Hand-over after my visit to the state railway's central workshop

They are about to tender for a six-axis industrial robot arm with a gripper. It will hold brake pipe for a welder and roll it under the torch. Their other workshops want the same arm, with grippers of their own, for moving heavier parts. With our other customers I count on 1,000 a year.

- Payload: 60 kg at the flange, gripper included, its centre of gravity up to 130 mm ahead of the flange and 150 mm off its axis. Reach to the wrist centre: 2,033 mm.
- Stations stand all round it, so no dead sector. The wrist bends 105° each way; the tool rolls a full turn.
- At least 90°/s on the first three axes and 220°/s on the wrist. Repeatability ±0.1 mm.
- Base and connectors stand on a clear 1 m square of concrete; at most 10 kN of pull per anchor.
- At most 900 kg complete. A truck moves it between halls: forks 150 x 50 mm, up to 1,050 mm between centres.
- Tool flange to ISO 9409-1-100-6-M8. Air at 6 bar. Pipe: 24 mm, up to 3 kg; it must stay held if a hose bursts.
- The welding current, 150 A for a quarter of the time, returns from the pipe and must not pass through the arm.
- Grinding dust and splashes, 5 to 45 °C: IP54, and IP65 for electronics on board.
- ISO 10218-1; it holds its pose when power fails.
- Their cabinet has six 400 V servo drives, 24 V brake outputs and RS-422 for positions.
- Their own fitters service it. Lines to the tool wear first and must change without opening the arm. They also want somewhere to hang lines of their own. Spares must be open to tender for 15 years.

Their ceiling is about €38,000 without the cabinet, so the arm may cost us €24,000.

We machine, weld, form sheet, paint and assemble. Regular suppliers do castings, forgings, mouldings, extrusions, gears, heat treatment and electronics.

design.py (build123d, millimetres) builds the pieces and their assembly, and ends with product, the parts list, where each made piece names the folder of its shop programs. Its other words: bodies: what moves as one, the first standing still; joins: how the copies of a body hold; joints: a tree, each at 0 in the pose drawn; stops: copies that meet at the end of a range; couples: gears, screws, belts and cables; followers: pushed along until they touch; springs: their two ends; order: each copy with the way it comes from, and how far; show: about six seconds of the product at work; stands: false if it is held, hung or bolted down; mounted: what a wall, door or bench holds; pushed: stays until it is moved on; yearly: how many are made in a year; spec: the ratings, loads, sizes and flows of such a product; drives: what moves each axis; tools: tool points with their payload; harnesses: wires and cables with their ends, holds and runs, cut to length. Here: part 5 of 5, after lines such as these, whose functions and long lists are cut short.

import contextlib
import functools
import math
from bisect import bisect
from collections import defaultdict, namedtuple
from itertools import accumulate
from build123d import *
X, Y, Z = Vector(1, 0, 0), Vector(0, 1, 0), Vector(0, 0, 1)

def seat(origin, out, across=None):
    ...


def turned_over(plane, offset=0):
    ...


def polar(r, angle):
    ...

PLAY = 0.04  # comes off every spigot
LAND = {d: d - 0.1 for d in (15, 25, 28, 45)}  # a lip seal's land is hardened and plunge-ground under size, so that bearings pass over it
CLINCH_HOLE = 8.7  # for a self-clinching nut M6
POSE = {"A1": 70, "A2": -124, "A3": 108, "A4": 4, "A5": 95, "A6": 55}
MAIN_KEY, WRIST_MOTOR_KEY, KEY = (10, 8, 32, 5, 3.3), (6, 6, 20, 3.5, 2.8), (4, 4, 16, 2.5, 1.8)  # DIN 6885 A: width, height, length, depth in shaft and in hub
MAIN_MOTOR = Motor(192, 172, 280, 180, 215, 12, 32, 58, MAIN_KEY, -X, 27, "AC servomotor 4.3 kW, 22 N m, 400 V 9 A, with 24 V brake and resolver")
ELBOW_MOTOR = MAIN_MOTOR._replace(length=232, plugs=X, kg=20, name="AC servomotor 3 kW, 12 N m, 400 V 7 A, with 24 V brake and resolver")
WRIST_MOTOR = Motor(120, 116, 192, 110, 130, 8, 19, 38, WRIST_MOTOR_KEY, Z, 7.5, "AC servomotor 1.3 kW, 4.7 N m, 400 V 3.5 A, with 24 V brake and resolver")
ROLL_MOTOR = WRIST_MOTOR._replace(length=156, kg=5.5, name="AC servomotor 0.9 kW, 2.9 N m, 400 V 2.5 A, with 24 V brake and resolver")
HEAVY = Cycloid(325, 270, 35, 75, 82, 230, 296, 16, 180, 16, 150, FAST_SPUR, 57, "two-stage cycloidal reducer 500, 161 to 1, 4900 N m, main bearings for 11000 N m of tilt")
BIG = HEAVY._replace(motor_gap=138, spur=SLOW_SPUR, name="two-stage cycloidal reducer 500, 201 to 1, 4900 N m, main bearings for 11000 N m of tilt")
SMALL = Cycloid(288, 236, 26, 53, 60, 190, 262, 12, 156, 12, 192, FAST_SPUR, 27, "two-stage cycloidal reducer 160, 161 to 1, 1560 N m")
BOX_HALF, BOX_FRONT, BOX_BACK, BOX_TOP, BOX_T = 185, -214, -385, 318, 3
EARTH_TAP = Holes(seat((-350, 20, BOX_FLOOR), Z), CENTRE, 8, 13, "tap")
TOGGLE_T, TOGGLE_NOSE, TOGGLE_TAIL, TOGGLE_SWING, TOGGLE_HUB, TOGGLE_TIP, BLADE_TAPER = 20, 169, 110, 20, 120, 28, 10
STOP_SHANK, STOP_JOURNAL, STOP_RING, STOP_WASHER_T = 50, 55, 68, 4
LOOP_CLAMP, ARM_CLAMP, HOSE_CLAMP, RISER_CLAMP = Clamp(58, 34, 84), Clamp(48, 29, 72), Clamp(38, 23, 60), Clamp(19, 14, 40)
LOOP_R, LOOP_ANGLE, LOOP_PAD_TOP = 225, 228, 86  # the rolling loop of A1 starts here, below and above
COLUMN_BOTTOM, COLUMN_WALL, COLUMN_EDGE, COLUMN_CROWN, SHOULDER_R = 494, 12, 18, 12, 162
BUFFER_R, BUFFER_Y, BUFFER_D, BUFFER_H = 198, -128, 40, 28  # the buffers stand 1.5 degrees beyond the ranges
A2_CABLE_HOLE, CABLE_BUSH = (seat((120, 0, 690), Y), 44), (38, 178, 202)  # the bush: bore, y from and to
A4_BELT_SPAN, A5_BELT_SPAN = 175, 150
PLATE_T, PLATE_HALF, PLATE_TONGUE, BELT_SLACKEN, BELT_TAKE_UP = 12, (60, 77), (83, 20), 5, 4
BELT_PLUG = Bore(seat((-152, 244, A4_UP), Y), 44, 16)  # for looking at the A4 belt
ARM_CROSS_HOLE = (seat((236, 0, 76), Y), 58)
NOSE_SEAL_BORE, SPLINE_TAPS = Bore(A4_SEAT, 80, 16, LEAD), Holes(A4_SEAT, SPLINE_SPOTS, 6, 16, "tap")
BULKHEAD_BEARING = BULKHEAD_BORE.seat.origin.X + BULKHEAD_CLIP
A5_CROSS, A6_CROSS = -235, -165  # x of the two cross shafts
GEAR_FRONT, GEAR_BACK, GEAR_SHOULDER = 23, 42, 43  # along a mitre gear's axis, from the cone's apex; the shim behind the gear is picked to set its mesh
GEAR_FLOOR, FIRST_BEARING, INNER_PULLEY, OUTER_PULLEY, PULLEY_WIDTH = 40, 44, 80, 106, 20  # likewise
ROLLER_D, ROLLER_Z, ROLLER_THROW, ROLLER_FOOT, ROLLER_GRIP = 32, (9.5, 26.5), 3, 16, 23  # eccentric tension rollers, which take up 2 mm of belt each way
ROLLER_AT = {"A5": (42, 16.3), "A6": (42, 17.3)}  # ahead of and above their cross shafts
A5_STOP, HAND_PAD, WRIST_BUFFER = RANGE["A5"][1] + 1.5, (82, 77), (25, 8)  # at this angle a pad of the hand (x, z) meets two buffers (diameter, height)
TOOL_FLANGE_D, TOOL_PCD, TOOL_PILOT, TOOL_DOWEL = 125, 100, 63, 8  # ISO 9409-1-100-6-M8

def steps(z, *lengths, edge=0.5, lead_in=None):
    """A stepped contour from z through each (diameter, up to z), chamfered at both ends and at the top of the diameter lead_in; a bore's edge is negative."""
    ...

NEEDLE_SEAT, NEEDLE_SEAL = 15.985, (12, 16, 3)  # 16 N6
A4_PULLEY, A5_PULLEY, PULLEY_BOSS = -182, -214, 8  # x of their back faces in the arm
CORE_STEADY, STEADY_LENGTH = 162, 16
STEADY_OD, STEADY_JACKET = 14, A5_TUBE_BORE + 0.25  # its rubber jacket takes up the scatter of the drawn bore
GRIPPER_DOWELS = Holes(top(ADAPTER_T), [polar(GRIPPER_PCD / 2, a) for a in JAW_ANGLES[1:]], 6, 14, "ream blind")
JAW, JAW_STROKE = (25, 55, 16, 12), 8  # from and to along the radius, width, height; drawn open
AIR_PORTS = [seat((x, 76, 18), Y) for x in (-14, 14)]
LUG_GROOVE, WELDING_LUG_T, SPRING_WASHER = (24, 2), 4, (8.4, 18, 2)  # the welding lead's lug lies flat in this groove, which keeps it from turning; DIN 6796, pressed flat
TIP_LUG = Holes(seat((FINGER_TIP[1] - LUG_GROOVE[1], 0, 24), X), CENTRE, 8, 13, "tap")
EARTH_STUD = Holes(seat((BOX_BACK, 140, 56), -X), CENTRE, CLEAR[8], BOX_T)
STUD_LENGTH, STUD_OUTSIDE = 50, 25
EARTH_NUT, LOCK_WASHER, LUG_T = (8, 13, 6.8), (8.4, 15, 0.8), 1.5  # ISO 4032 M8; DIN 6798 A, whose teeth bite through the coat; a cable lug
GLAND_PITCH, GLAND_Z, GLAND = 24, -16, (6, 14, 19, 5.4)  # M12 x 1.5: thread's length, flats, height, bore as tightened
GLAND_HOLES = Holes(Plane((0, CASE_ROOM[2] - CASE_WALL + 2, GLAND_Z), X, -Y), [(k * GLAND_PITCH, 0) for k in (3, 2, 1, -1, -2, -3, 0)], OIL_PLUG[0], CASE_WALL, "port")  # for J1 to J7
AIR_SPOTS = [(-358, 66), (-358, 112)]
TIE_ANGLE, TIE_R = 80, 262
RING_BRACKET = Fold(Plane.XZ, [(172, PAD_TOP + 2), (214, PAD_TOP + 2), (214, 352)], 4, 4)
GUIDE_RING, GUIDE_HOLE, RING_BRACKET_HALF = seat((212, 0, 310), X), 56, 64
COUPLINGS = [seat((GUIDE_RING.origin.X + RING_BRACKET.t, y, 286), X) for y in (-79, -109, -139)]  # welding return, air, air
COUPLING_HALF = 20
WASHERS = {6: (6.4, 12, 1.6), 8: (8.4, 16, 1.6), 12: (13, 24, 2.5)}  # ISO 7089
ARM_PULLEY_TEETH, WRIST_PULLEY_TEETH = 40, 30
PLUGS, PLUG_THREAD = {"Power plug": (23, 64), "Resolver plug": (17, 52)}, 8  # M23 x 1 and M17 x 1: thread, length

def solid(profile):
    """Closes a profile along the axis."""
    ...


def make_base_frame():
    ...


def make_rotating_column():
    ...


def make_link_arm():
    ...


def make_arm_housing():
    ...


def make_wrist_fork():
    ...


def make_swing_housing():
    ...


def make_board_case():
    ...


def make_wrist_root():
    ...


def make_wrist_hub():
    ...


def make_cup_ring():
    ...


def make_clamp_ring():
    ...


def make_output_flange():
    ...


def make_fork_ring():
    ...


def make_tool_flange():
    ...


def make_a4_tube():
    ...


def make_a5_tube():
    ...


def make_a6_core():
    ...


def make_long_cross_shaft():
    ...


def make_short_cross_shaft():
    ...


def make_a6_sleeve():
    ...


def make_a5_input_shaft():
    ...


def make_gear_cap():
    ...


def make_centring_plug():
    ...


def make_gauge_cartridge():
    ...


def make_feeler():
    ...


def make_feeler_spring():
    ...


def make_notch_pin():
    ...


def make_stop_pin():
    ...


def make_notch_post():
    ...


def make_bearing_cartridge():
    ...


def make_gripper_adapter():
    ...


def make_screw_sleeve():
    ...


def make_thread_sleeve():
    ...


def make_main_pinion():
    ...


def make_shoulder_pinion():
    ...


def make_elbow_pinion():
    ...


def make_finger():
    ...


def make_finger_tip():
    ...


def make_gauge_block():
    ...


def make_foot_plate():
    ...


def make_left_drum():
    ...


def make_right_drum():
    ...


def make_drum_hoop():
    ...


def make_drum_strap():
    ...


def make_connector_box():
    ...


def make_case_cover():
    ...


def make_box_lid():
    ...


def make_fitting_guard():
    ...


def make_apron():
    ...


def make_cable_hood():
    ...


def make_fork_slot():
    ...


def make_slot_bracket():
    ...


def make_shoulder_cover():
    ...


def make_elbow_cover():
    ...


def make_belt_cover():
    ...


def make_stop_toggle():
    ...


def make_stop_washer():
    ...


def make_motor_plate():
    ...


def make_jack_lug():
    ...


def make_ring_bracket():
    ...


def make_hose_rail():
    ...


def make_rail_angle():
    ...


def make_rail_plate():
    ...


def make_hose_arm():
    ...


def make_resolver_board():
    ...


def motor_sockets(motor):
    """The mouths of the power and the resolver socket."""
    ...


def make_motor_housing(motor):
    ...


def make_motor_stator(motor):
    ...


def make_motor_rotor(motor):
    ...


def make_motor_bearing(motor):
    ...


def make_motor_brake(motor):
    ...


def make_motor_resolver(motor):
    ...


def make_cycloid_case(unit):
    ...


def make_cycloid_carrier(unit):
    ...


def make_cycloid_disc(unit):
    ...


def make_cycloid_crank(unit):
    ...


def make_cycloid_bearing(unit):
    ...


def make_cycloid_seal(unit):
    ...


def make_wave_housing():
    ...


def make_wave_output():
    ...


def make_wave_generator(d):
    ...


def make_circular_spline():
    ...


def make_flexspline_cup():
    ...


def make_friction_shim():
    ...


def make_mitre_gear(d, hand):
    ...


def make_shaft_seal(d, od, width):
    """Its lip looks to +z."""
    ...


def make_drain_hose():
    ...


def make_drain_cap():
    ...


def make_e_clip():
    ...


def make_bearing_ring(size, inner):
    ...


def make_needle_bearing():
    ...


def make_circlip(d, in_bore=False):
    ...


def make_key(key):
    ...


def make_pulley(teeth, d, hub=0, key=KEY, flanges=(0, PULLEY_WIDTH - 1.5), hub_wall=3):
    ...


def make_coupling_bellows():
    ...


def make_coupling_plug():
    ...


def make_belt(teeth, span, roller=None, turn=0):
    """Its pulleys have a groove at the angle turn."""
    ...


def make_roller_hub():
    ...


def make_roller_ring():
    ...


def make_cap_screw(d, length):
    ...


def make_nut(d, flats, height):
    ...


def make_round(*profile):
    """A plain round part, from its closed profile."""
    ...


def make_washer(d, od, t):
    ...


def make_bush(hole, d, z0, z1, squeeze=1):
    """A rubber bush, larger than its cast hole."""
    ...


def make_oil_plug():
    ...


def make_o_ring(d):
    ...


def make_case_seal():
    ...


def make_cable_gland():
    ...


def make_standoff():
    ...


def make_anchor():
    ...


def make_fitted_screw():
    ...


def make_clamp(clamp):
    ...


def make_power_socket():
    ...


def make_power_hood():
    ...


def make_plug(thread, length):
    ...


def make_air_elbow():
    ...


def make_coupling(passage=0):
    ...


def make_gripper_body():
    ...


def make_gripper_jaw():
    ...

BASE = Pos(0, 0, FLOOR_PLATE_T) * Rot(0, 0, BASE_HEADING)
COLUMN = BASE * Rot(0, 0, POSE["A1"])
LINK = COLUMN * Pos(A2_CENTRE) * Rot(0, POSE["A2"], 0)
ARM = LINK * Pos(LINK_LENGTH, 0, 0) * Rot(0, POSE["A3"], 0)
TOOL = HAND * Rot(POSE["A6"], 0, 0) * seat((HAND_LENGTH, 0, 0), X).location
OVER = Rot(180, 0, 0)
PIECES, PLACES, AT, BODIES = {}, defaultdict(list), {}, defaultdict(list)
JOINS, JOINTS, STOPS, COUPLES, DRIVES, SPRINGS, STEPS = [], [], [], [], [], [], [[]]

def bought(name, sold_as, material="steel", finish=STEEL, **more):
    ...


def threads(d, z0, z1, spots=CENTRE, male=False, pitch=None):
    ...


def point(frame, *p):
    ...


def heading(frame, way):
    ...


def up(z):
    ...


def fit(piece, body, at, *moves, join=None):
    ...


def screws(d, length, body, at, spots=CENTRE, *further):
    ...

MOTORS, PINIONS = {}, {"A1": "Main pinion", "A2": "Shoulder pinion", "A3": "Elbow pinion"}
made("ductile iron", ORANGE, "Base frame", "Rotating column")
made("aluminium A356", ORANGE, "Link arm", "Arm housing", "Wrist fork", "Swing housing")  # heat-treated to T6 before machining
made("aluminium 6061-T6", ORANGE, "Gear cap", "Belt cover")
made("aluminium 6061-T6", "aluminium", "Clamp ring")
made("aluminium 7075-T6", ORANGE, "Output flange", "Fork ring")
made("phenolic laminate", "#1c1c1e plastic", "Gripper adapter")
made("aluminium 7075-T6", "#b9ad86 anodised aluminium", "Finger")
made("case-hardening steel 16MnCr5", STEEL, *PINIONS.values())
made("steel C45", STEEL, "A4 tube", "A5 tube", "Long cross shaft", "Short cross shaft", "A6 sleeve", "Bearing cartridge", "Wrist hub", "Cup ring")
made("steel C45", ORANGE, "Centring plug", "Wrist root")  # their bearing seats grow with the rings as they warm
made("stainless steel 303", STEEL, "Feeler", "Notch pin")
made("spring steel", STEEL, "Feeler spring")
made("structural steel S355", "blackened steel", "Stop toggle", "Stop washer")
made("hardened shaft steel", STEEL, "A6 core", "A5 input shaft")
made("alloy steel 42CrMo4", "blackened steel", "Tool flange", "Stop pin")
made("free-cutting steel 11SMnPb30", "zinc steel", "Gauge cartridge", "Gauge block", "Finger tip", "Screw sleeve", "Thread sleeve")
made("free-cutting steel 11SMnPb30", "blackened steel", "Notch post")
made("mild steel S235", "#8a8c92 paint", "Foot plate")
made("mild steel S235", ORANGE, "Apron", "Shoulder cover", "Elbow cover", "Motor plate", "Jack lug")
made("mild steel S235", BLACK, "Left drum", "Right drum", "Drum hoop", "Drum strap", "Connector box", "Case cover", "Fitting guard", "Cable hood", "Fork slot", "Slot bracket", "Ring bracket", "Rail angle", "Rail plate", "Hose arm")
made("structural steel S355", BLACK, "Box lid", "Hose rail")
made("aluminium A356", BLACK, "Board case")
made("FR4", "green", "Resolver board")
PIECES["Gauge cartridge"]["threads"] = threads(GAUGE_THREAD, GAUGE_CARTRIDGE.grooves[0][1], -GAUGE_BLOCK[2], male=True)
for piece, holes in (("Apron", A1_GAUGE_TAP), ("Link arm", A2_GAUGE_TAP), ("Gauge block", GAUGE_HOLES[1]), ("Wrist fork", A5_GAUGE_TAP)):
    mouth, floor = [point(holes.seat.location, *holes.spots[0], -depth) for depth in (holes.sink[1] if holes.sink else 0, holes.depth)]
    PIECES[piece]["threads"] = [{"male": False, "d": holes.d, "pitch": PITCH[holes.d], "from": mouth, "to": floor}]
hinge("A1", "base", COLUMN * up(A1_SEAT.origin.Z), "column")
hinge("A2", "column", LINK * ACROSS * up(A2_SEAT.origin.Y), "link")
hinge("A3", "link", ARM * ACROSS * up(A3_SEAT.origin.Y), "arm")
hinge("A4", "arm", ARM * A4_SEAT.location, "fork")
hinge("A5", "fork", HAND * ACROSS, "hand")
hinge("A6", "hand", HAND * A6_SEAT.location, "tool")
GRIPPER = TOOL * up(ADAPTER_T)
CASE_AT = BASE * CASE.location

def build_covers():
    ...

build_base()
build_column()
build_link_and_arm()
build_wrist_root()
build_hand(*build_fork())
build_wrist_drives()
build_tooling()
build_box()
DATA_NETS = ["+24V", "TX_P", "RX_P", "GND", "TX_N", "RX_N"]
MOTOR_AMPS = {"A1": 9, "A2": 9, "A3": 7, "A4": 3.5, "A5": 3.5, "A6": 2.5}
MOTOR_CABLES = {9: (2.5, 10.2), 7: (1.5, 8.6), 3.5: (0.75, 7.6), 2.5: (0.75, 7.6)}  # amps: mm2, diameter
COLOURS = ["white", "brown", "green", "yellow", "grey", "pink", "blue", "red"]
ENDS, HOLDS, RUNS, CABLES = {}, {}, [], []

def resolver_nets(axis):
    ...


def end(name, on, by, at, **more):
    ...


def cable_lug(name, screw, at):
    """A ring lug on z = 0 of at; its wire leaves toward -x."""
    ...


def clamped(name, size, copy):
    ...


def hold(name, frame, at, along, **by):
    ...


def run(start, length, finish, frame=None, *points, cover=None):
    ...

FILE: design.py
def wire_motors():
    end("power", "Power socket-1", "heavy-duty 46", AT["Power socket-1"] * up(14) * OVER, row=heading(BASE, Z), amps=16)
    end("data", "Data socket-1", "M23 12", AT["Data socket-1"] * up(-14) * OVER, exit=heading(BASE, -Y))
    ENDS["board"] = {"board": "Resolver board-1", "ref": "J7", "fitted_in_place": True}  # the crimped contacts go through the gland, and then into their housing
    CABLES.append({"kind": "6x0.14 screened cable", "from": "data", "to": "board", "cores": [[net, str(k), str(k), COLOURS[k - 1], 0.5] for k, net in enumerate(DATA_NETS, 1)]})
    for n, axis in enumerate(POSE):
        housing, spec, body = MOTORS[axis]
        for use, by, mouth in zip(("power", "resolver"), ("M23 6", "M17 8"), motor_sockets(spec)):
            piece, at = f"{use.title()} plug", AT[housing] * mouth.location
            plug = fit(bought(piece, f"{by[:3]} cable plug, {by[4:]} poles, screened", "zinc", "nickel", threads=threads(PLUGS[piece][0], 0, PLUG_THREAD + 2, pitch=1)),
                       body, at, 12 * Z, *([50 * X, -170 * Z] if (axis, use) == ("A6", "resolver") else []))
            end(f"{axis} {use}", housing, by, at * up(PLUGS[piece][1]), drawn=plug, keyed="cut to length and marked with the axis")
        ENDS[f"{axis} input"] = {"board": "Resolver board-1", "ref": f"J{n + 1}", "fitted_in_place": True, "keyed": "cut to length and marked with the axis"}
        amps = MOTOR_AMPS[axis]
        mm2, d = MOTOR_CABLES[amps]
        cores = [("U", "black", amps), ("V", "brown", amps), ("PE", "green-yellow", 0), ("BRAKE+", "white 0.5 mm2", 1), ("BRAKE-", "blue 0.5 mm2", 1), ("W", "grey", amps)]
        CABLES.append({"kind": f"4x{mm2}+2x0.5 screened robot cable", "d": d, "from": "power", "to": f"{axis} power",
                       "cores": [[net if net == "PE" else f"{axis}_{net}", str(6 * n + k), str(k), colour, load] for k, (net, colour, load) in enumerate(cores, 1)]})
        CABLES.append({"kind": "8x0.14 screened robot cable", "from": f"{axis} input", "to": f"{axis} resolver",
                       "cores": [[net, str(k), str(k), COLOURS[k - 1], 0.04] for k, net in enumerate(resolver_nets(axis), 1)]})


def lock_washer(at):
    """Gives the place above it."""
    fit(bought("Lock washer", "serrated lock washer DIN 6798 A, {} x {} x {}".format(*LOCK_WASHER), "spring steel", "zinc steel"), "base", at, 30 * Z)
    return at * up(LOCK_WASHER[2])


def locked_nut(at):
    """A nut on its lock washer; gives the place above it."""
    return AT[fit("Nut M8", "base", lock_washer(at), 30 * Z)] * up(EARTH_NUT[2])


def wire_earth():
    PIECES.update({"Earth stud": {"bought": f"ROD M8x{STUD_LENGTH}", "finish": "zinc steel"}, "Nut M8": {"bought": "ISO4032 M8"}, "Washer M8": {"bought": "ISO7089 M8", "finish": "zinc steel"}})
    outside, inside = BASE * EARTH_STUD.seat.location, BASE * turned_over(EARTH_STUD.seat, -BOX_T).location
    stud = fit("Earth stud", "base", outside * up(STUD_OUTSIDE), 30 * Z)
    terminal, lug = locked_nut(outside), locked_nut(inside)  # these two lock the stud to the wall, and are never undone
    for k in (0, 1):  # the cabinet's lug goes between the washers
        fit("Washer M8", "base", terminal * up(k * WASHERS[8][2]), 30 * Z)
    locked_nut(terminal * up(2 * WASHERS[8][2]))
    locked_nut(lug * up(LUG_T))
    cable_lug("stud", stud, lug)
    lug = lock_washer(BASE * EARTH_TAP.seat.location * Rot(0, 0, -90))
    screw, = screws(8, 12, "base", lug * up(LUG_T))
    cable_lug("frame", screw, lug)
    return {"name": "Earth lead", "after": screw, "ends": {name: ENDS.pop(name) for name in ("stud", "frame")}, "runs": [["stud", 108, "frame"]],
            "wires": [["PE", "stud.1", "frame.1", "10 mm2 flex green-yellow"]]}


def coupling_end(name, copy, way, by, **more):
    """way: 1 on the side of the robot's cable set, -1 on that of the tool hose."""
    end(name, copy, by, AT[copy] * seat((0, 0, way * COUPLING_HALF), way * Z).location, **more)


def air_hose(start, finish):
    CABLES.append({"kind": "PU hose 6x4 black", "d": 6, "from": start, "to": finish})


def harness(name, after, *welding_ends):
    """Gathers what has been laid since the last one."""
    parts = {"ends": ENDS, "holds": HOLDS, "runs": RUNS, "cables": CABLES}
    laid = {key: part.copy() for key, part in parts.items()}
    for part in parts.values():
        part.clear()
    return {"name": name, "after": after, **laid, "wires": [["WORK_RETURN", *welding_ends, "70 mm2 flex black", 75]]}


def wire_tool_supply():
    end("welding", "Welding socket-1", "screw", AT["Welding socket-1"] * up(-14) * OVER, mm2=70, amps=200)
    coupling_end("arm welding", "Welding coupling-1", 1, "screw", mm2=70, amps=200)
    for k in (1, 2):
        end(f"air in {k}", f"Air elbow-{k}", "fitting", AT[f"Air elbow-{k}"] * up(-22) * OVER)
        coupling_end(f"arm air {k}", f"Air coupling-{k}", 1, "fitting")
        air_hose(f"air in {k}", f"arm air {k}")


def lay_runs():
    for name, size, copy in (("loop foot", LOOP_CLAMP, 1), ("loop head", LOOP_CLAMP, 2), ("apron", ARM_CLAMP, 1), ("chin", ARM_CLAMP, 2),
                             ("link", ARM_CLAMP, 3), ("arm", HOSE_CLAMP, 1), ("riser", RISER_CLAMP, 1)):
        clamped(name, size, copy)
    for k, name in enumerate([*POSE, "data"], 1):
        hold(f"{name} gland", AT[f"Cable gland-{k}"], (0, 0, GLAND[2] - 6), Z, by=f"Cable gland-{k}")
    hold("box", BASE, (-230, -72, 122), (0.45, -0.88, -0.1))
    hold("column", COLUMN, (-228, -40, 472), (-0.25, 0.87, 0.42))
    hold("tie", COLUMN, (*polar(TIE_R, TIE_ANGLE), COLUMN_BOTTOM + 23), polar(1, TIE_ANGLE - 90), tie="Apron-1")
    hold("elbow", ARM, ARM_CROSS_HOLE[0].origin - 200 * Y, Y)
    hold("bush", AT["Conduit bush-1"], (0, 0, 0), Z, by="Conduit bush-1")
    hold("motors", ARM, (-120, 150, 48), (-0.75, 0, -0.66))
    # In the base; the loop of A1 rolls between the pedestal and the drum
    run("power", 272, "box", BASE, (-324, 75, 200), (-262, 0, 140), cover="tape")
    run("data", 170, "data gland")
    run("data gland", 210, "board", CASE_AT, (0, 0, GLAND_Z), (-35, 38, GLAND_Z))
    run("welding", 225, "box", BASE, (-290, 40, 110))
    for k, ((x, y), length) in enumerate(zip(AIR_SPOTS, (380, 400)), 1):  # their slack, for lifting the lid, hangs in the box
        run(f"air in {k}", length, "box", BASE, (x - 6, y - 10, 210), (x + 4, 50 + 15 * k, 130), (-320, 35 + 15 * k, 80), (-275, 5, 98))
    for axis, (u, _), length in zip(POSE, GLAND_HOLES.spots, (245, 245, 245, 260, 270, 280)):
        run(f"{axis} input", 78, f"{axis} gland")
        run(f"{axis} gland", length, "box", BASE, (-335, 40, 168 - 0.8 * u), (-285, 25, 150 - 0.4 * u))
    run("box", 125, "loop foot", cover="conduit 45")
    loop = [(*polar(LOOP_R, a), z) for a, z in ((278, 120), (329, 120), (380, 120), (430, 120), (460, 168), (472, 284), (460, 400), (430, 448), (386, 448), (342, 448))]
    run("loop foot", 1680, "loop head", BASE, *loop, cover="conduit 45")
    # On the column
    run("loop head", 154, "column", cover="conduit 45")
    for use, x in (("power", -112), ("resolver", -124)):
        run("column", 470, f"A1 {use}", COLUMN, (-215, 10, 530), (-160, 20, 580), (x - 6, 40, 640), (x, 90, 705))
    for use, x, y, length in (("power", 126, 236, 940), ("resolver", 112, 266, 905)):
        run("column", length, f"A2 {use}", COLUMN, (-208, 5, 535), (-166, 40, 562), (-120, 120, 570), (0, 150, 612), (x - 50, 124, 660), (x - 8, 155, 684), (x, 190, 688),
            (x + 4, 224, 700), (145, y + 16, 765), (190, y, 880))
    run("column", 224, "apron", COLUMN, (-254, 45, 518), (-266, 95, 521), cover="conduit 38")
    run("apron", 329, "tie", COLUMN, (-140, 232, 518), (-40, 262, 516), cover="conduit 38")
    run("tie", 575, "chin", COLUMN, (140, 246, 516), (235, 225, 518), (335, 160, 540), (400, 60, 568), cover="conduit 38")
    # Over A2, up the link arm, over A3 and through the arm
    run("chin", 800, "link", COLUMN, (415, -180, 585), (400, -300, 650), (345, -345, 790), (270, -360, 930), cover="conduit 38")
    run("link", 960, "elbow", LINK, (480, -378, 45), (680, -385, 75), (860, -395, 0), (900, -380, -150), (860, -300, -245), cover="spiral")  # A3 wrings this loop, so a spiral guard takes the conduit's place
    run("elbow", 157, "bush", cover="conduit 29")
    run("bush", 256, "arm", ARM, (238, 50, 76), (205, 112, 106), cover="conduit 29")
    run("arm", 315, "motors", ARM, (60, 130, 152), (-15, 150, 135), (-75, 160, 95), cover="sleeve")
    for k, (use, lengths) in enumerate((("power", (225, 190, 235, 295)), ("resolver", (240, 195, 245, 285)))):
        ways = [(-175 - 15 * k, 185 + 25 * k, -20)], [(-205, 165, 35)], [(-220, 110, 0)], [(-200, 115, 35), (-258, 95, 90 + 20 * k)]
        for axis, length, way in zip(("A3", "A4", "A5", "A6"), lengths, ways):
            run("motors", length, f"{axis} {use}", ARM, *way)
    run("elbow", 190, "riser", ARM, (250, -145, 80), (302, -110, 108), cover="sleeve")
    for name, plane, length in zip(("arm welding", "arm air 1", "arm air 2"), COUPLINGS, (170, 170, 178)):
        run("riser", length, name, ARM, (302, (plane.origin.Y - 96) / 2, 262))


def wire_tool_hose():
    """It crosses the arm, lies in a spare loop behind its guide ring, and hangs below the wrist."""
    lug = AT["Finger tip-1"] * TIP_LUG.seat.location
    washer = fit(bought("Spring washer", "conical spring washer DIN 6796, {} x {} x {}".format(*SPRING_WASHER), "spring steel", "zinc steel"), "jaw 1", lug * up(WELDING_LUG_T), 20 * Z)
    screw, = screws(8, 16, "jaw 1", AT[washer] * up(SPRING_WASHER[2]))
    cable_lug("work", screw, lug)
    coupling_end("hose welding", "Welding coupling-1", -1, "screw", mm2=70, amps=200)
    for k, port in enumerate(AIR_PORTS, 1):
        coupling_end(f"hose air {k}", f"Air coupling-{k}", -1, "fitting")
        end(f"air out {k}", "Gripper body-1", "fitting", GRIPPER * port.location)
        air_hose(f"hose air {k}", f"air out {k}")
    clamped("hose", HOSE_CLAMP, 2)
    clamped("tool", HOSE_CLAMP, 3)
    hold("ring", AT["Guide ring-1"], (0, 0, RING_BRACKET.t / 2), Z, by="Guide ring-1")  # the hose slides through this ring and draws on its spare loop; it is held fast here
    for name, length in (("hose welding", 180), ("hose air 1", 195), ("hose air 2", 215)):
        run(name, length, "hose", ARM, (90, -40, 270))
    spare = [(-40, 90, 268), (-150, 165, 270), (-290, 230, 276), (-280, 322, 290), (-20, 331, 340), (90, 220, 355), (80, 80, 335), (130, 10, 312)]
    hanging = [(300, -18, 306), (375, -85, 268), (392, -145, 150), (375, -180, -25), (400, -228, -170), (465, -245, -270), (560, -280, -315), (665, -320, -290), (750, -345, -185),
               (815, -310, -70), (880, -228, -22)]
    run("hose", 1150, "ring", ARM, *spare, cover="conduit 29")
    run("ring", 1620, "tool", ARM, *hanging, cover="conduit 29")
    for k, (port, length) in enumerate(zip(AIR_PORTS, (255, 240)), 1):
        run("tool", length, f"air out {k}", TOOL, (55, 205, -15), (port.origin.X + 15, 135, 14))
    run("tool", 390, "work", TOOL, (70, 228, 15), (60, 200, 110), (55, 110, 160))
    return harness("Tool hose", screw, "work.1", "hose welding.1")


HARNESSES = [wire_earth()]
wire_motors()
build_covers()
wire_tool_supply()
lay_runs()
HARNESSES += [harness("Robot cable set", "Resolver plug-6", "arm welding.1", "welding.1"), wire_tool_hose()]

if __name__ == "__main__":
    def copies(piece, shape):
        return [at * shape for at in PLACES[piece]]

    assembly = Compound(children=[
        *copies("Base frame", make_base_frame()),  # Base frame
        *copies("Conduit clamp 58", make_clamp(LOOP_CLAMP)),  # Conduit clamp 58
        *copies("Screw M6x16", make_cap_screw(6, 16)),  # Screw M6x16
        *copies("Stop pin", make_stop_pin()),  # Stop pin
        *copies("Stop toggle", make_stop_toggle()),  # Stop toggle
        *copies("Stop washer", make_stop_washer()),  # Stop washer
        *copies("Buffer ring", make_washer(STOP_JOURNAL - 0.4, STOP_RING, TOGGLE_T)),  # Buffer ring
        *copies("Right drum", make_right_drum()),  # Right drum
        *copies("Screw M6x12", make_cap_screw(6, 12)),  # Screw M6x12
        *copies("Drum hoop", make_drum_hoop()),  # Drum hoop
        *copies("Screw M6x10", make_cap_screw(6, 10)),  # Screw M6x10
        *copies("Rotating column", make_rotating_column()),  # Rotating column
        *copies("Oil plug", make_oil_plug()),  # Oil plug
        *copies("Apron", make_apron()),  # Apron
        *copies("Screw M8x25", make_cap_screw(8, 25)),  # Screw M8x25
        *copies("Conduit clamp 48", make_clamp(ARM_CLAMP)),  # Conduit clamp 48
        *copies("Screw M6x14", make_cap_screw(6, 14)),  # Screw M6x14
        *copies("Base reducer case", make_cycloid_case(HEAVY)),  # Base reducer case
        *copies("Base reducer carrier", make_cycloid_carrier(HEAVY)),  # Base reducer carrier
        *copies("Base reducer disc", make_cycloid_disc(HEAVY)),  # Base reducer disc
        *copies("Base reducer main bearing", make_cycloid_bearing(HEAVY)),  # Base reducer main bearing
        *copies("Base reducer lip seal", make_cycloid_seal(HEAVY)),  # Base reducer lip seal
        *copies("Base reducer crank", make_cycloid_crank(HEAVY)),  # Base reducer crank
        *copies("Main reducer case", make_cycloid_case(BIG)),  # Main reducer case
        *copies("Main reducer carrier", make_cycloid_carrier(BIG)),  # Main reducer carrier
        *copies("Main reducer disc", make_cycloid_disc(BIG)),  # Main reducer disc
        *copies("Main reducer main bearing", make_cycloid_bearing(BIG)),  # Main reducer main bearing
        *copies("Main reducer lip seal", make_cycloid_seal(BIG)),  # Main reducer lip seal
        *copies("Main reducer crank", make_cycloid_crank(BIG)),  # Main reducer crank
        *copies("O ring 265", make_o_ring(265)),  # O ring 265
        *copies("Screw M12x55", make_cap_screw(12, 55)),  # Screw M12x55
        *copies("Screw M12x45", make_cap_screw(12, 45)),  # Screw M12x45
        *copies("Drain hose", make_drain_hose()),  # Drain hose
        *copies("Drain cap", make_drain_cap()),  # Drain cap
        *copies("Foot plate", make_foot_plate()),  # Foot plate
        *copies("Screw M20x45", make_cap_screw(20, 45)),  # Screw M20x45
        *copies("Anchor", make_anchor()),  # Anchor
        *copies("Main motor housing", make_motor_housing(MAIN_MOTOR)),  # Main motor housing
        *copies("Main motor stator", make_motor_stator(MAIN_MOTOR)),  # Main motor stator
        *copies("Main motor rotor", make_motor_rotor(MAIN_MOTOR)),  # Main motor rotor
        *copies("Main motor brake", make_motor_brake(MAIN_MOTOR)),  # Main motor brake
        *copies("Main motor resolver", make_motor_resolver(MAIN_MOTOR)),  # Main motor resolver
        *copies("Main motor bearing", make_motor_bearing(MAIN_MOTOR)),  # Main motor bearing
        *copies("Key 10x8x32", make_key(MAIN_KEY)),  # Key 10x8x32
        *copies("O ring 175", make_o_ring(175)),  # O ring 175
        *copies("Main pinion", make_main_pinion()),  # Main pinion
        *copies("Screw M8x70", make_cap_screw(8, 70)),  # Screw M8x70
        *copies("Shoulder pinion", make_shoulder_pinion()),  # Shoulder pinion
        *copies("Screw M8x60", make_cap_screw(8, 60)),  # Screw M8x60
        *copies("Screw M12x35", make_cap_screw(12, 35)),  # Screw M12x35
        *copies("Buffer", make_round(*solid(steps(-14, (8, 0), (BUFFER_D, BUFFER_H), edge=1)))),  # Buffer
        *copies("Cable bush", make_bush(A2_CABLE_HOLE[1], *CABLE_BUSH)),  # Cable bush
        *copies("Gauge cartridge", make_gauge_cartridge()),  # Gauge cartridge
        *copies("Feeler spring", make_feeler_spring()),  # Feeler spring
        *copies("Feeler", make_feeler()),  # Feeler
        *copies("Feeler clip", make_e_clip()),  # Feeler clip
        *copies("Notch pin", make_notch_pin()),  # Notch pin
        *copies("Link arm", make_link_arm()),  # Link arm
        *copies("Washer M12", make_washer(*WASHERS[12])),  # Washer M12
        *copies("Arm housing", make_arm_housing()),  # Arm housing
        *copies("Elbow reducer case", make_cycloid_case(SMALL)),  # Elbow reducer case
        *copies("Elbow reducer carrier", make_cycloid_carrier(SMALL)),  # Elbow reducer carrier
        *copies("Elbow reducer disc", make_cycloid_disc(SMALL)),  # Elbow reducer disc
        *copies("Elbow reducer main bearing", make_cycloid_bearing(SMALL)),  # Elbow reducer main bearing
        *copies("Elbow reducer lip seal", make_cycloid_seal(SMALL)),  # Elbow reducer lip seal
        *copies("Elbow reducer crank", make_cycloid_crank(SMALL)),  # Elbow reducer crank
        *copies("O ring 231", make_o_ring(231)),  # O ring 231
        *copies("Elbow motor housing", make_motor_housing(ELBOW_MOTOR)),  # Elbow motor housing
        *copies("Elbow motor stator", make_motor_stator(ELBOW_MOTOR)),  # Elbow motor stator
        *copies("Elbow motor rotor", make_motor_rotor(ELBOW_MOTOR)),  # Elbow motor rotor
        *copies("Elbow motor brake", make_motor_brake(ELBOW_MOTOR)),  # Elbow motor brake
        *copies("Elbow motor resolver", make_motor_resolver(ELBOW_MOTOR)),  # Elbow motor resolver
        *copies("Elbow motor bearing", make_motor_bearing(ELBOW_MOTOR)),  # Elbow motor bearing
        *copies("Elbow pinion", make_elbow_pinion()),  # Elbow pinion
        *copies("Screw M8x120", make_cap_screw(8, 120)),  # Screw M8x120
        *copies("Gauge block", make_gauge_block()),  # Gauge block
        *copies("Screw M5x16", make_cap_screw(5, 16)),  # Screw M5x16
        *copies("Shoulder cover", make_shoulder_cover()),  # Shoulder cover
        *copies("Elbow cover", make_elbow_cover()),  # Elbow cover
        *copies("Wrist root", make_wrist_root()),  # Wrist root
        *copies("Screw M8x30", make_cap_screw(8, 30)),  # Screw M8x30
        *copies("A4 tube", make_a4_tube()),  # A4 tube
        *copies("Key 4x4x16", make_key(KEY)),  # Key 4x4x16
        *copies("Shaft seal 45", make_shaft_seal(LAND[45], NOSE_SEAL_BORE.d, 10)),  # Shaft seal 45
        *copies("Root reducer housing", make_circular_spline()),  # Root reducer housing
        *copies("Root reducer flexspline", make_flexspline_cup()),  # Root reducer flexspline
        *copies("Root reducer wave generator", make_wave_generator(40)),  # Root reducer wave generator
        *copies("Screw M6x20", make_cap_screw(6, 20)),  # Screw M6x20
        *copies("Shaft circlip 40", make_circlip(40)),  # Shaft circlip 40
        *copies("Screw M8x40", make_cap_screw(8, 40)),  # Screw M8x40
        *copies("Wrist hub", make_wrist_hub()),  # Wrist hub
        *copies("Friction shim", make_friction_shim()),  # Friction shim
        *copies("Cup ring", make_cup_ring()),  # Cup ring
        *copies("Bearing 10020 inner ring", make_bearing_ring("10020", True)),  # Bearing 10020 inner ring
        *copies("Bearing 10020 outer ring", make_bearing_ring("10020", False)),  # Bearing 10020 outer ring
        *copies("Clamp ring", make_clamp_ring()),  # Clamp ring
        *copies("Screw M6x90", make_cap_screw(6, 90)),  # Screw M6x90
        *copies("Output flange", make_output_flange()),  # Output flange
        *copies("Screw M6x25", make_cap_screw(6, 25)),  # Screw M6x25
        *copies("Bearing 6909 inner ring", make_bearing_ring("6909", True)),  # Bearing 6909 inner ring
        *copies("Bearing 6909 outer ring", make_bearing_ring("6909", False)),  # Bearing 6909 outer ring
        *copies("Bore circlip 68", make_circlip(68, True)),  # Bore circlip 68
        *copies("Pulley 40T bore 45", make_pulley(40, 45, BULKHEAD_BEARING - A4_PULLEY - PULLEY_WIDTH)),  # Pulley 40T bore 45
        *copies("Shaft circlip 45", make_circlip(45)),  # Shaft circlip 45
        *copies("Wrist fork", make_wrist_fork()),  # Wrist fork
        *copies("Wrist buffer", make_round(*solid(steps(-6, (6, 0), WRIST_BUFFER)))),  # Wrist buffer
        *copies("Mitre gear", make_mitre_gear(12, "left")),  # Mitre gear
        *copies("Core mitre gear", make_mitre_gear(12, "right")),  # Core mitre gear
        *copies("Shim 12", make_washer(12.05, 18, GEAR_SHOULDER - GEAR_BACK)),  # Shim 12
        *copies("Bearing 6202 inner ring", make_bearing_ring("6202", True)),  # Bearing 6202 inner ring
        *copies("Bearing 6202 outer ring", make_bearing_ring("6202", False)),  # Bearing 6202 outer ring
        *copies("Bore circlip 35", make_circlip(35, True)),  # Bore circlip 35
        *copies("Shaft seal 15", make_shaft_seal(LAND[15], 35, 7)),  # Shaft seal 15
        *copies("Short cross shaft", make_short_cross_shaft()),  # Short cross shaft
        *copies("Bearing 6201 inner ring", make_bearing_ring("6201", True)),  # Bearing 6201 inner ring
        *copies("Bearing 6201 outer ring", make_bearing_ring("6201", False)),  # Bearing 6201 outer ring
        *copies("Bore circlip 32", make_circlip(32, True)),  # Bore circlip 32
        *copies("Shaft circlip 12", make_circlip(12)),  # Shaft circlip 12
        *copies("A6 core", make_a6_core()),  # A6 core
        *copies("Long cross shaft", make_long_cross_shaft()),  # Long cross shaft
        *copies("Bearing 6901 inner ring", make_bearing_ring("6901", True)),  # Bearing 6901 inner ring
        *copies("Bearing 6901 outer ring", make_bearing_ring("6901", False)),  # Bearing 6901 outer ring
        *copies("Sealing cap", make_round(*solid(steps(0, (24.8, 4))))),  # Sealing cap
        *copies("A5 tube", make_a5_tube()),  # A5 tube
        *copies("Steady bush", make_washer(12 + PLAY, STEADY_OD, STEADY_LENGTH)),  # Steady bush
        *copies("Steady bush jacket", make_washer(STEADY_OD, STEADY_JACKET, STEADY_LENGTH)),  # Steady bush jacket
        *copies("Needle bearing", make_needle_bearing()),  # Needle bearing
        *copies("Fork ring", make_fork_ring()),  # Fork ring
        *copies("Bearing 6005 inner ring", make_bearing_ring("6005", True)),  # Bearing 6005 inner ring
        *copies("Bearing 6005 outer ring", make_bearing_ring("6005", False)),  # Bearing 6005 outer ring
        *copies("Shaft seal 12", make_shaft_seal(*NEEDLE_SEAL)),  # Shaft seal 12
        *copies("Shaft seal 28", make_shaft_seal(LAND[28], 40, 7)),  # Shaft seal 28
        *copies("O ring 95", make_o_ring(95)),  # O ring 95
        *copies("Shim 25", make_washer(25.05, 31, GEAR_SHOULDER - GEAR_BACK)),  # Shim 25
        *copies("Hollow mitre gear", make_mitre_gear(25, "right")),  # Hollow mitre gear
        *copies("Shaft circlip 25", make_circlip(25)),  # Shaft circlip 25
        *copies("Screw M8x20", make_cap_screw(8, 20)),  # Screw M8x20
        *copies("Gear cap", make_gear_cap()),  # Gear cap
        *copies("O ring 57", make_o_ring(57)),  # O ring 57
        *copies("Bore circlip 62", make_circlip(62, True)),  # Bore circlip 62
        *copies("Screw M5x20", make_cap_screw(5, 20)),  # Screw M5x20
        *copies("Bearing 6805 inner ring", make_bearing_ring("6805", True)),  # Bearing 6805 inner ring
        *copies("Bearing 6805 outer ring", make_bearing_ring("6805", False)),  # Bearing 6805 outer ring
        *copies("Pulley 40T bore 25", make_pulley(40, 25, PULLEY_BOSS)),  # Pulley 40T bore 25
        *copies("Swing housing", make_swing_housing()),  # Swing housing
        *copies("O ring 125", make_o_ring(125)),  # O ring 125
        *copies("Hand reducer housing", make_wave_housing()),  # Hand reducer housing
        *copies("Hand reducer flexspline", make_wave_output()),  # Hand reducer flexspline
        *copies("Hand reducer wave generator", make_wave_generator(12)),  # Hand reducer wave generator
        *copies("Tool flange", make_tool_flange()),  # Tool flange
        *copies("A5 input shaft", make_a5_input_shaft()),  # A5 input shaft
        *copies("Centring plug", make_centring_plug()),  # Centring plug
        *copies("Screw M6x50", make_cap_screw(6, 50)),  # Screw M6x50
        *copies("Plug cap", make_round(*solid(steps(0, (32.6, 7))))),  # Plug cap
        *copies("Washer M6", make_washer(*WASHERS[6])),  # Washer M6
        *copies("Screw M6x45", make_cap_screw(6, 45)),  # Screw M6x45
        *copies("Bearing cartridge", make_bearing_cartridge()),  # Bearing cartridge
        *copies("A6 sleeve", make_a6_sleeve()),  # A6 sleeve
        *copies("O ring 61", make_o_ring(61)),  # O ring 61
        *copies("Shaft seal 25", make_shaft_seal(LAND[25], 40, 7)),  # Shaft seal 25
        *copies("Shaft circlip 55", make_circlip(55)),  # Shaft circlip 55
        *copies("Screw M4x14", make_cap_screw(4, 14)),  # Screw M4x14
        *copies("Bearing 16011 inner ring", make_bearing_ring("16011", True)),  # Bearing 16011 inner ring
        *copies("Bearing 16011 outer ring", make_bearing_ring("16011", False)),  # Bearing 16011 outer ring
        *copies("Pulley 30T bore 12", make_pulley(30, 12)),  # Pulley 30T bore 12
        *copies("Plain pulley 30T bore 12", make_pulley(30, 12, flanges=())),  # Plain pulley 30T bore 12
        *copies("Pulley 30T bore 25", make_pulley(30, 25)),  # Pulley 30T bore 25
        *copies("Roller hub", make_roller_hub()),  # Roller hub
        *copies("Roller ring", make_roller_ring()),  # Roller ring
        *copies("Screw M6x35", make_cap_screw(6, 35)),  # Screw M6x35
        *copies("A6 wrist belt", make_belt(WRIST_PULLEY_TEETH, -A6_CROSS, ROLLER_AT["A6"])),  # A6 wrist belt
        *copies("Roller spacer", make_washer(6.2, ROLLER_FOOT, OUTER_PULLEY - INNER_PULLEY)),  # Roller spacer
        *copies("Screw M6x60", make_cap_screw(6, 60)),  # Screw M6x60
        *copies("A5 wrist belt", make_belt(WRIST_PULLEY_TEETH, -A5_CROSS, ROLLER_AT["A5"])),  # A5 wrist belt
        *copies("Belt cover", make_belt_cover()),  # Belt cover
        *copies("Screw M5x14", make_cap_screw(5, 14)),  # Screw M5x14
        *copies("Cover plug", make_round(*solid(steps(-5, (36.6, 0), (41, 1.5))))),  # Cover plug
        *copies("Wrist motor housing", make_motor_housing(WRIST_MOTOR)),  # Wrist motor housing
        *copies("Wrist motor stator", make_motor_stator(WRIST_MOTOR)),  # Wrist motor stator
        *copies("Wrist motor rotor", make_motor_rotor(WRIST_MOTOR)),  # Wrist motor rotor
        *copies("Wrist motor brake", make_motor_brake(WRIST_MOTOR)),  # Wrist motor brake
        *copies("Wrist motor resolver", make_motor_resolver(WRIST_MOTOR)),  # Wrist motor resolver
        *copies("Wrist motor bearing", make_motor_bearing(WRIST_MOTOR)),  # Wrist motor bearing
        *copies("Key 6x6x20", make_key(WRIST_MOTOR_KEY)),  # Key 6x6x20
        *copies("Motor plate", make_motor_plate()),  # Motor plate
        *copies("Jack lug", make_jack_lug()),  # Jack lug
        *copies("Plain pulley 40T bore 19", make_pulley(40, 19, PULLEY_BOSS + PLATE_T, WRIST_MOTOR_KEY, (), 9.5)),  # Plain pulley 40T bore 19
        *copies("Screw M6x30", make_cap_screw(6, 30)),  # Screw M6x30
        *copies("End washer", make_washer(6.4, 28, 3)),  # End washer
        *copies("A4 arm belt", make_belt(ARM_PULLEY_TEETH, A4_BELT_SPAN)),  # A4 arm belt
        *copies("A5 arm belt", make_belt(ARM_PULLEY_TEETH, A5_BELT_SPAN, None, POSE["A4"])),  # A5 arm belt
        *copies("Roll motor housing", make_motor_housing(ROLL_MOTOR)),  # Roll motor housing
        *copies("Roll motor stator", make_motor_stator(ROLL_MOTOR)),  # Roll motor stator
        *copies("Roll motor rotor", make_motor_rotor(ROLL_MOTOR)),  # Roll motor rotor
        *copies("Roll motor brake", make_motor_brake(ROLL_MOTOR)),  # Roll motor brake
        *copies("Roll motor resolver", make_motor_resolver(ROLL_MOTOR)),  # Roll motor resolver
        *copies("Roll motor bearing", make_motor_bearing(ROLL_MOTOR)),  # Roll motor bearing
        *copies("Coupling plug", make_coupling_plug()),  # Coupling plug
        *copies("Coupling bellows", make_coupling_bellows()),  # Coupling bellows
        *copies("Belt plug", make_round(*solid(steps(-9, (BELT_PLUG.d + 0.6, 0), (54, 3))))),  # Belt plug

        *copies("Ring bracket", make_ring_bracket()),  # Ring bracket
        *copies("Screw M8x16", make_cap_screw(8, 16)),  # Screw M8x16
        *copies("Guide ring", make_round(*steps(-4, (64, 0), (GUIDE_HOLE, 4), (64, 8)), *steps(-4, (HOSE_CLAMP.bore, 8), edge=-2)[::-1])),  # Guide ring
        *copies("Welding coupling", make_coupling()),  # Welding coupling
        *copies("Air coupling", make_coupling(4)),  # Air coupling
        *copies("Hose rail", make_hose_rail()),  # Hose rail
        *copies("Rail angle", make_rail_angle()),  # Rail angle
        *copies("Rail plate", make_rail_plate()),  # Rail plate
        *copies("Conduit bush", make_bush(ARM_CROSS_HOLE[1], HOSE_CLAMP.bore, -15, 15)),  # Conduit bush
        *copies("Conduit clamp 38", make_clamp(HOSE_CLAMP)),  # Conduit clamp 38
        *copies("Conduit clamp 19", make_clamp(RISER_CLAMP)),  # Conduit clamp 19
        *copies("Dowel", make_round(*solid(steps(0, (TOOL_DOWEL, 20))))),  # Dowel
        *copies("Gripper adapter", make_gripper_adapter()),  # Gripper adapter
        *copies("Screw sleeve", make_screw_sleeve()),  # Screw sleeve
        *copies("Thread sleeve", make_thread_sleeve()),  # Thread sleeve
        *copies("Gripper dowel", make_round(*solid(steps(0, (GRIPPER_DOWELS.d, 20))))),  # Gripper dowel
        *copies("Hose arm", make_hose_arm()),  # Hose arm
        *copies("Gripper body", make_gripper_body()),  # Gripper body
        *copies("Gripper jaw", make_gripper_jaw()),  # Gripper jaw
        *copies("Finger", make_finger()),  # Finger
        *copies("Screw M5x35", make_cap_screw(5, 35)),  # Screw M5x35
        *copies("Finger tip", make_finger_tip()),  # Finger tip
        *copies("Connector box", make_connector_box()),  # Connector box
        *copies("Clinch nut", make_round((6, -0.9), (CLINCH_HOLE, -0.9), (CLINCH_HOLE, 0), (11, 0), (11, 4), (6, 4))),  # Clinch nut
        *copies("Board case", make_board_case()),  # Board case
        *copies("Standoff", make_standoff()),  # Standoff
        *copies("Cable gland", make_cable_gland()),  # Cable gland
        *copies("Case seal", make_case_seal()),  # Case seal
        *copies("Case cover", make_case_cover()),  # Case cover
        *copies("Resolver board", make_resolver_board()),  # Resolver board
        *copies("Screw M3x6", make_cap_screw(3, 6)),  # Screw M3x6
        *copies("Power socket", make_power_socket()),  # Power socket
        *copies("Power hood", make_power_hood()),  # Power hood
        *copies("Screw M5x12", make_cap_screw(5, 12)),  # Screw M5x12
        *copies("Data socket", make_round(*solid(steps(-14, (20, 0), (28, 5), (23, 24))))),  # Data socket
        *copies("Bulkhead nut", make_nut(20, 24, 5)),  # Bulkhead nut
        *copies("Welding socket", make_round(*solid(steps(-14, (20, 0), (32, 22))))),  # Welding socket
        *copies("Lock washer", make_washer(*LOCK_WASHER)),  # Lock washer
        *copies("Nut M8", make_nut(*EARTH_NUT)),  # Nut M8
        *copies("Earth stud", make_round(*solid(steps(-STUD_LENGTH, (8, 0))))),  # Earth stud
        *copies("Washer M8", make_washer(*WASHERS[8])),  # Washer M8
        *copies("Spring washer", make_washer(*SPRING_WASHER)),  # Spring washer
        *copies("Screw M8x12", make_cap_screw(8, 12)),  # Screw M8x12
        *copies("Power plug", make_plug(*PLUGS["Power plug"])),  # Power plug
        *copies("Resolver plug", make_plug(*PLUGS["Resolver plug"])),  # Resolver plug
        *copies("Left drum", make_left_drum()),  # Left drum
        *copies("Drum strap", make_drum_strap()),  # Drum strap
        *copies("Box lid", make_box_lid()),  # Box lid
        *copies("Notch post", make_notch_post()),  # Notch post
        *copies("Air elbow", make_air_elbow()),  # Air elbow
        *copies("Fitting guard", make_fitting_guard()),  # Fitting guard
        *copies("Cable hood", make_cable_hood()),  # Cable hood
        *copies("Slot bracket", make_slot_bracket()),  # Slot bracket
        *copies("Fitted screw", make_fitted_screw()),  # Fitted screw
        *copies("Screw M12x25", make_cap_screw(12, 25)),  # Screw M12x25
        *copies("Fork slot", make_fork_slot()),  # Fork slot
        *copies("Screw M10x25", make_cap_screw(10, 25)),  # Screw M10x25
        *copies("Nut M10", make_nut(10, 16, 8.4)),  # Nut M10
    ])

product = {
    "name": "Six-axis industrial robot arm, 60 kg",
    "yearly": 1000,
    "pieces": PIECES,
    "bodies": BODIES,
    "joins": JOINS,
    "joints": JOINTS,
    "stops": STOPS,  # the controller ends each axis's range; the buffers of A1, A2, A3 and A5 stand just beyond it
    "followers": [{"joint": "toggle", "between": ["Stop toggle-1", "Rotating column-1"], "pushed": True}],
    "springs": SPRINGS,
    "couples": COUPLES,
    "drives": DRIVES,
    "tools": [{"on": "Tool flange-1", "at": point(TOOL, 0, 0, 0), "payload_kg": 60}],
    "harnesses": HARNESSES,
    "order": STEPS[0],
    "stands": False,
    "mounted": [name for name in AT if name.startswith(("Foot plate", "Anchor"))],
    "spec": {"mates": [["Tool flange-1", f"PCD {TOOL_PCD}"]], "grams": 730000},
    "show": [{"move": {"A1": -66, "A2": 50, "A3": -4, "A4": -4, "A5": -35}, "seconds": 1.6},
             {"move": {"A2": 58, "A3": 2, "A5": -49}, "seconds": 0.6},
             {"move": {f"jaw {k}": JAW_STROKE for k in (1, 2, 3)}, "seconds": 0.4},
             {"move": {"A1": -110, "A2": 45, "A3": -10, "A4": 60, "A5": -50}, "seconds": 1.3},
             {"move": {"A6": -120}, "seconds": 1},
             {"move": {axis: 0 for axis in POSE}, "seconds": 1.8}],
}
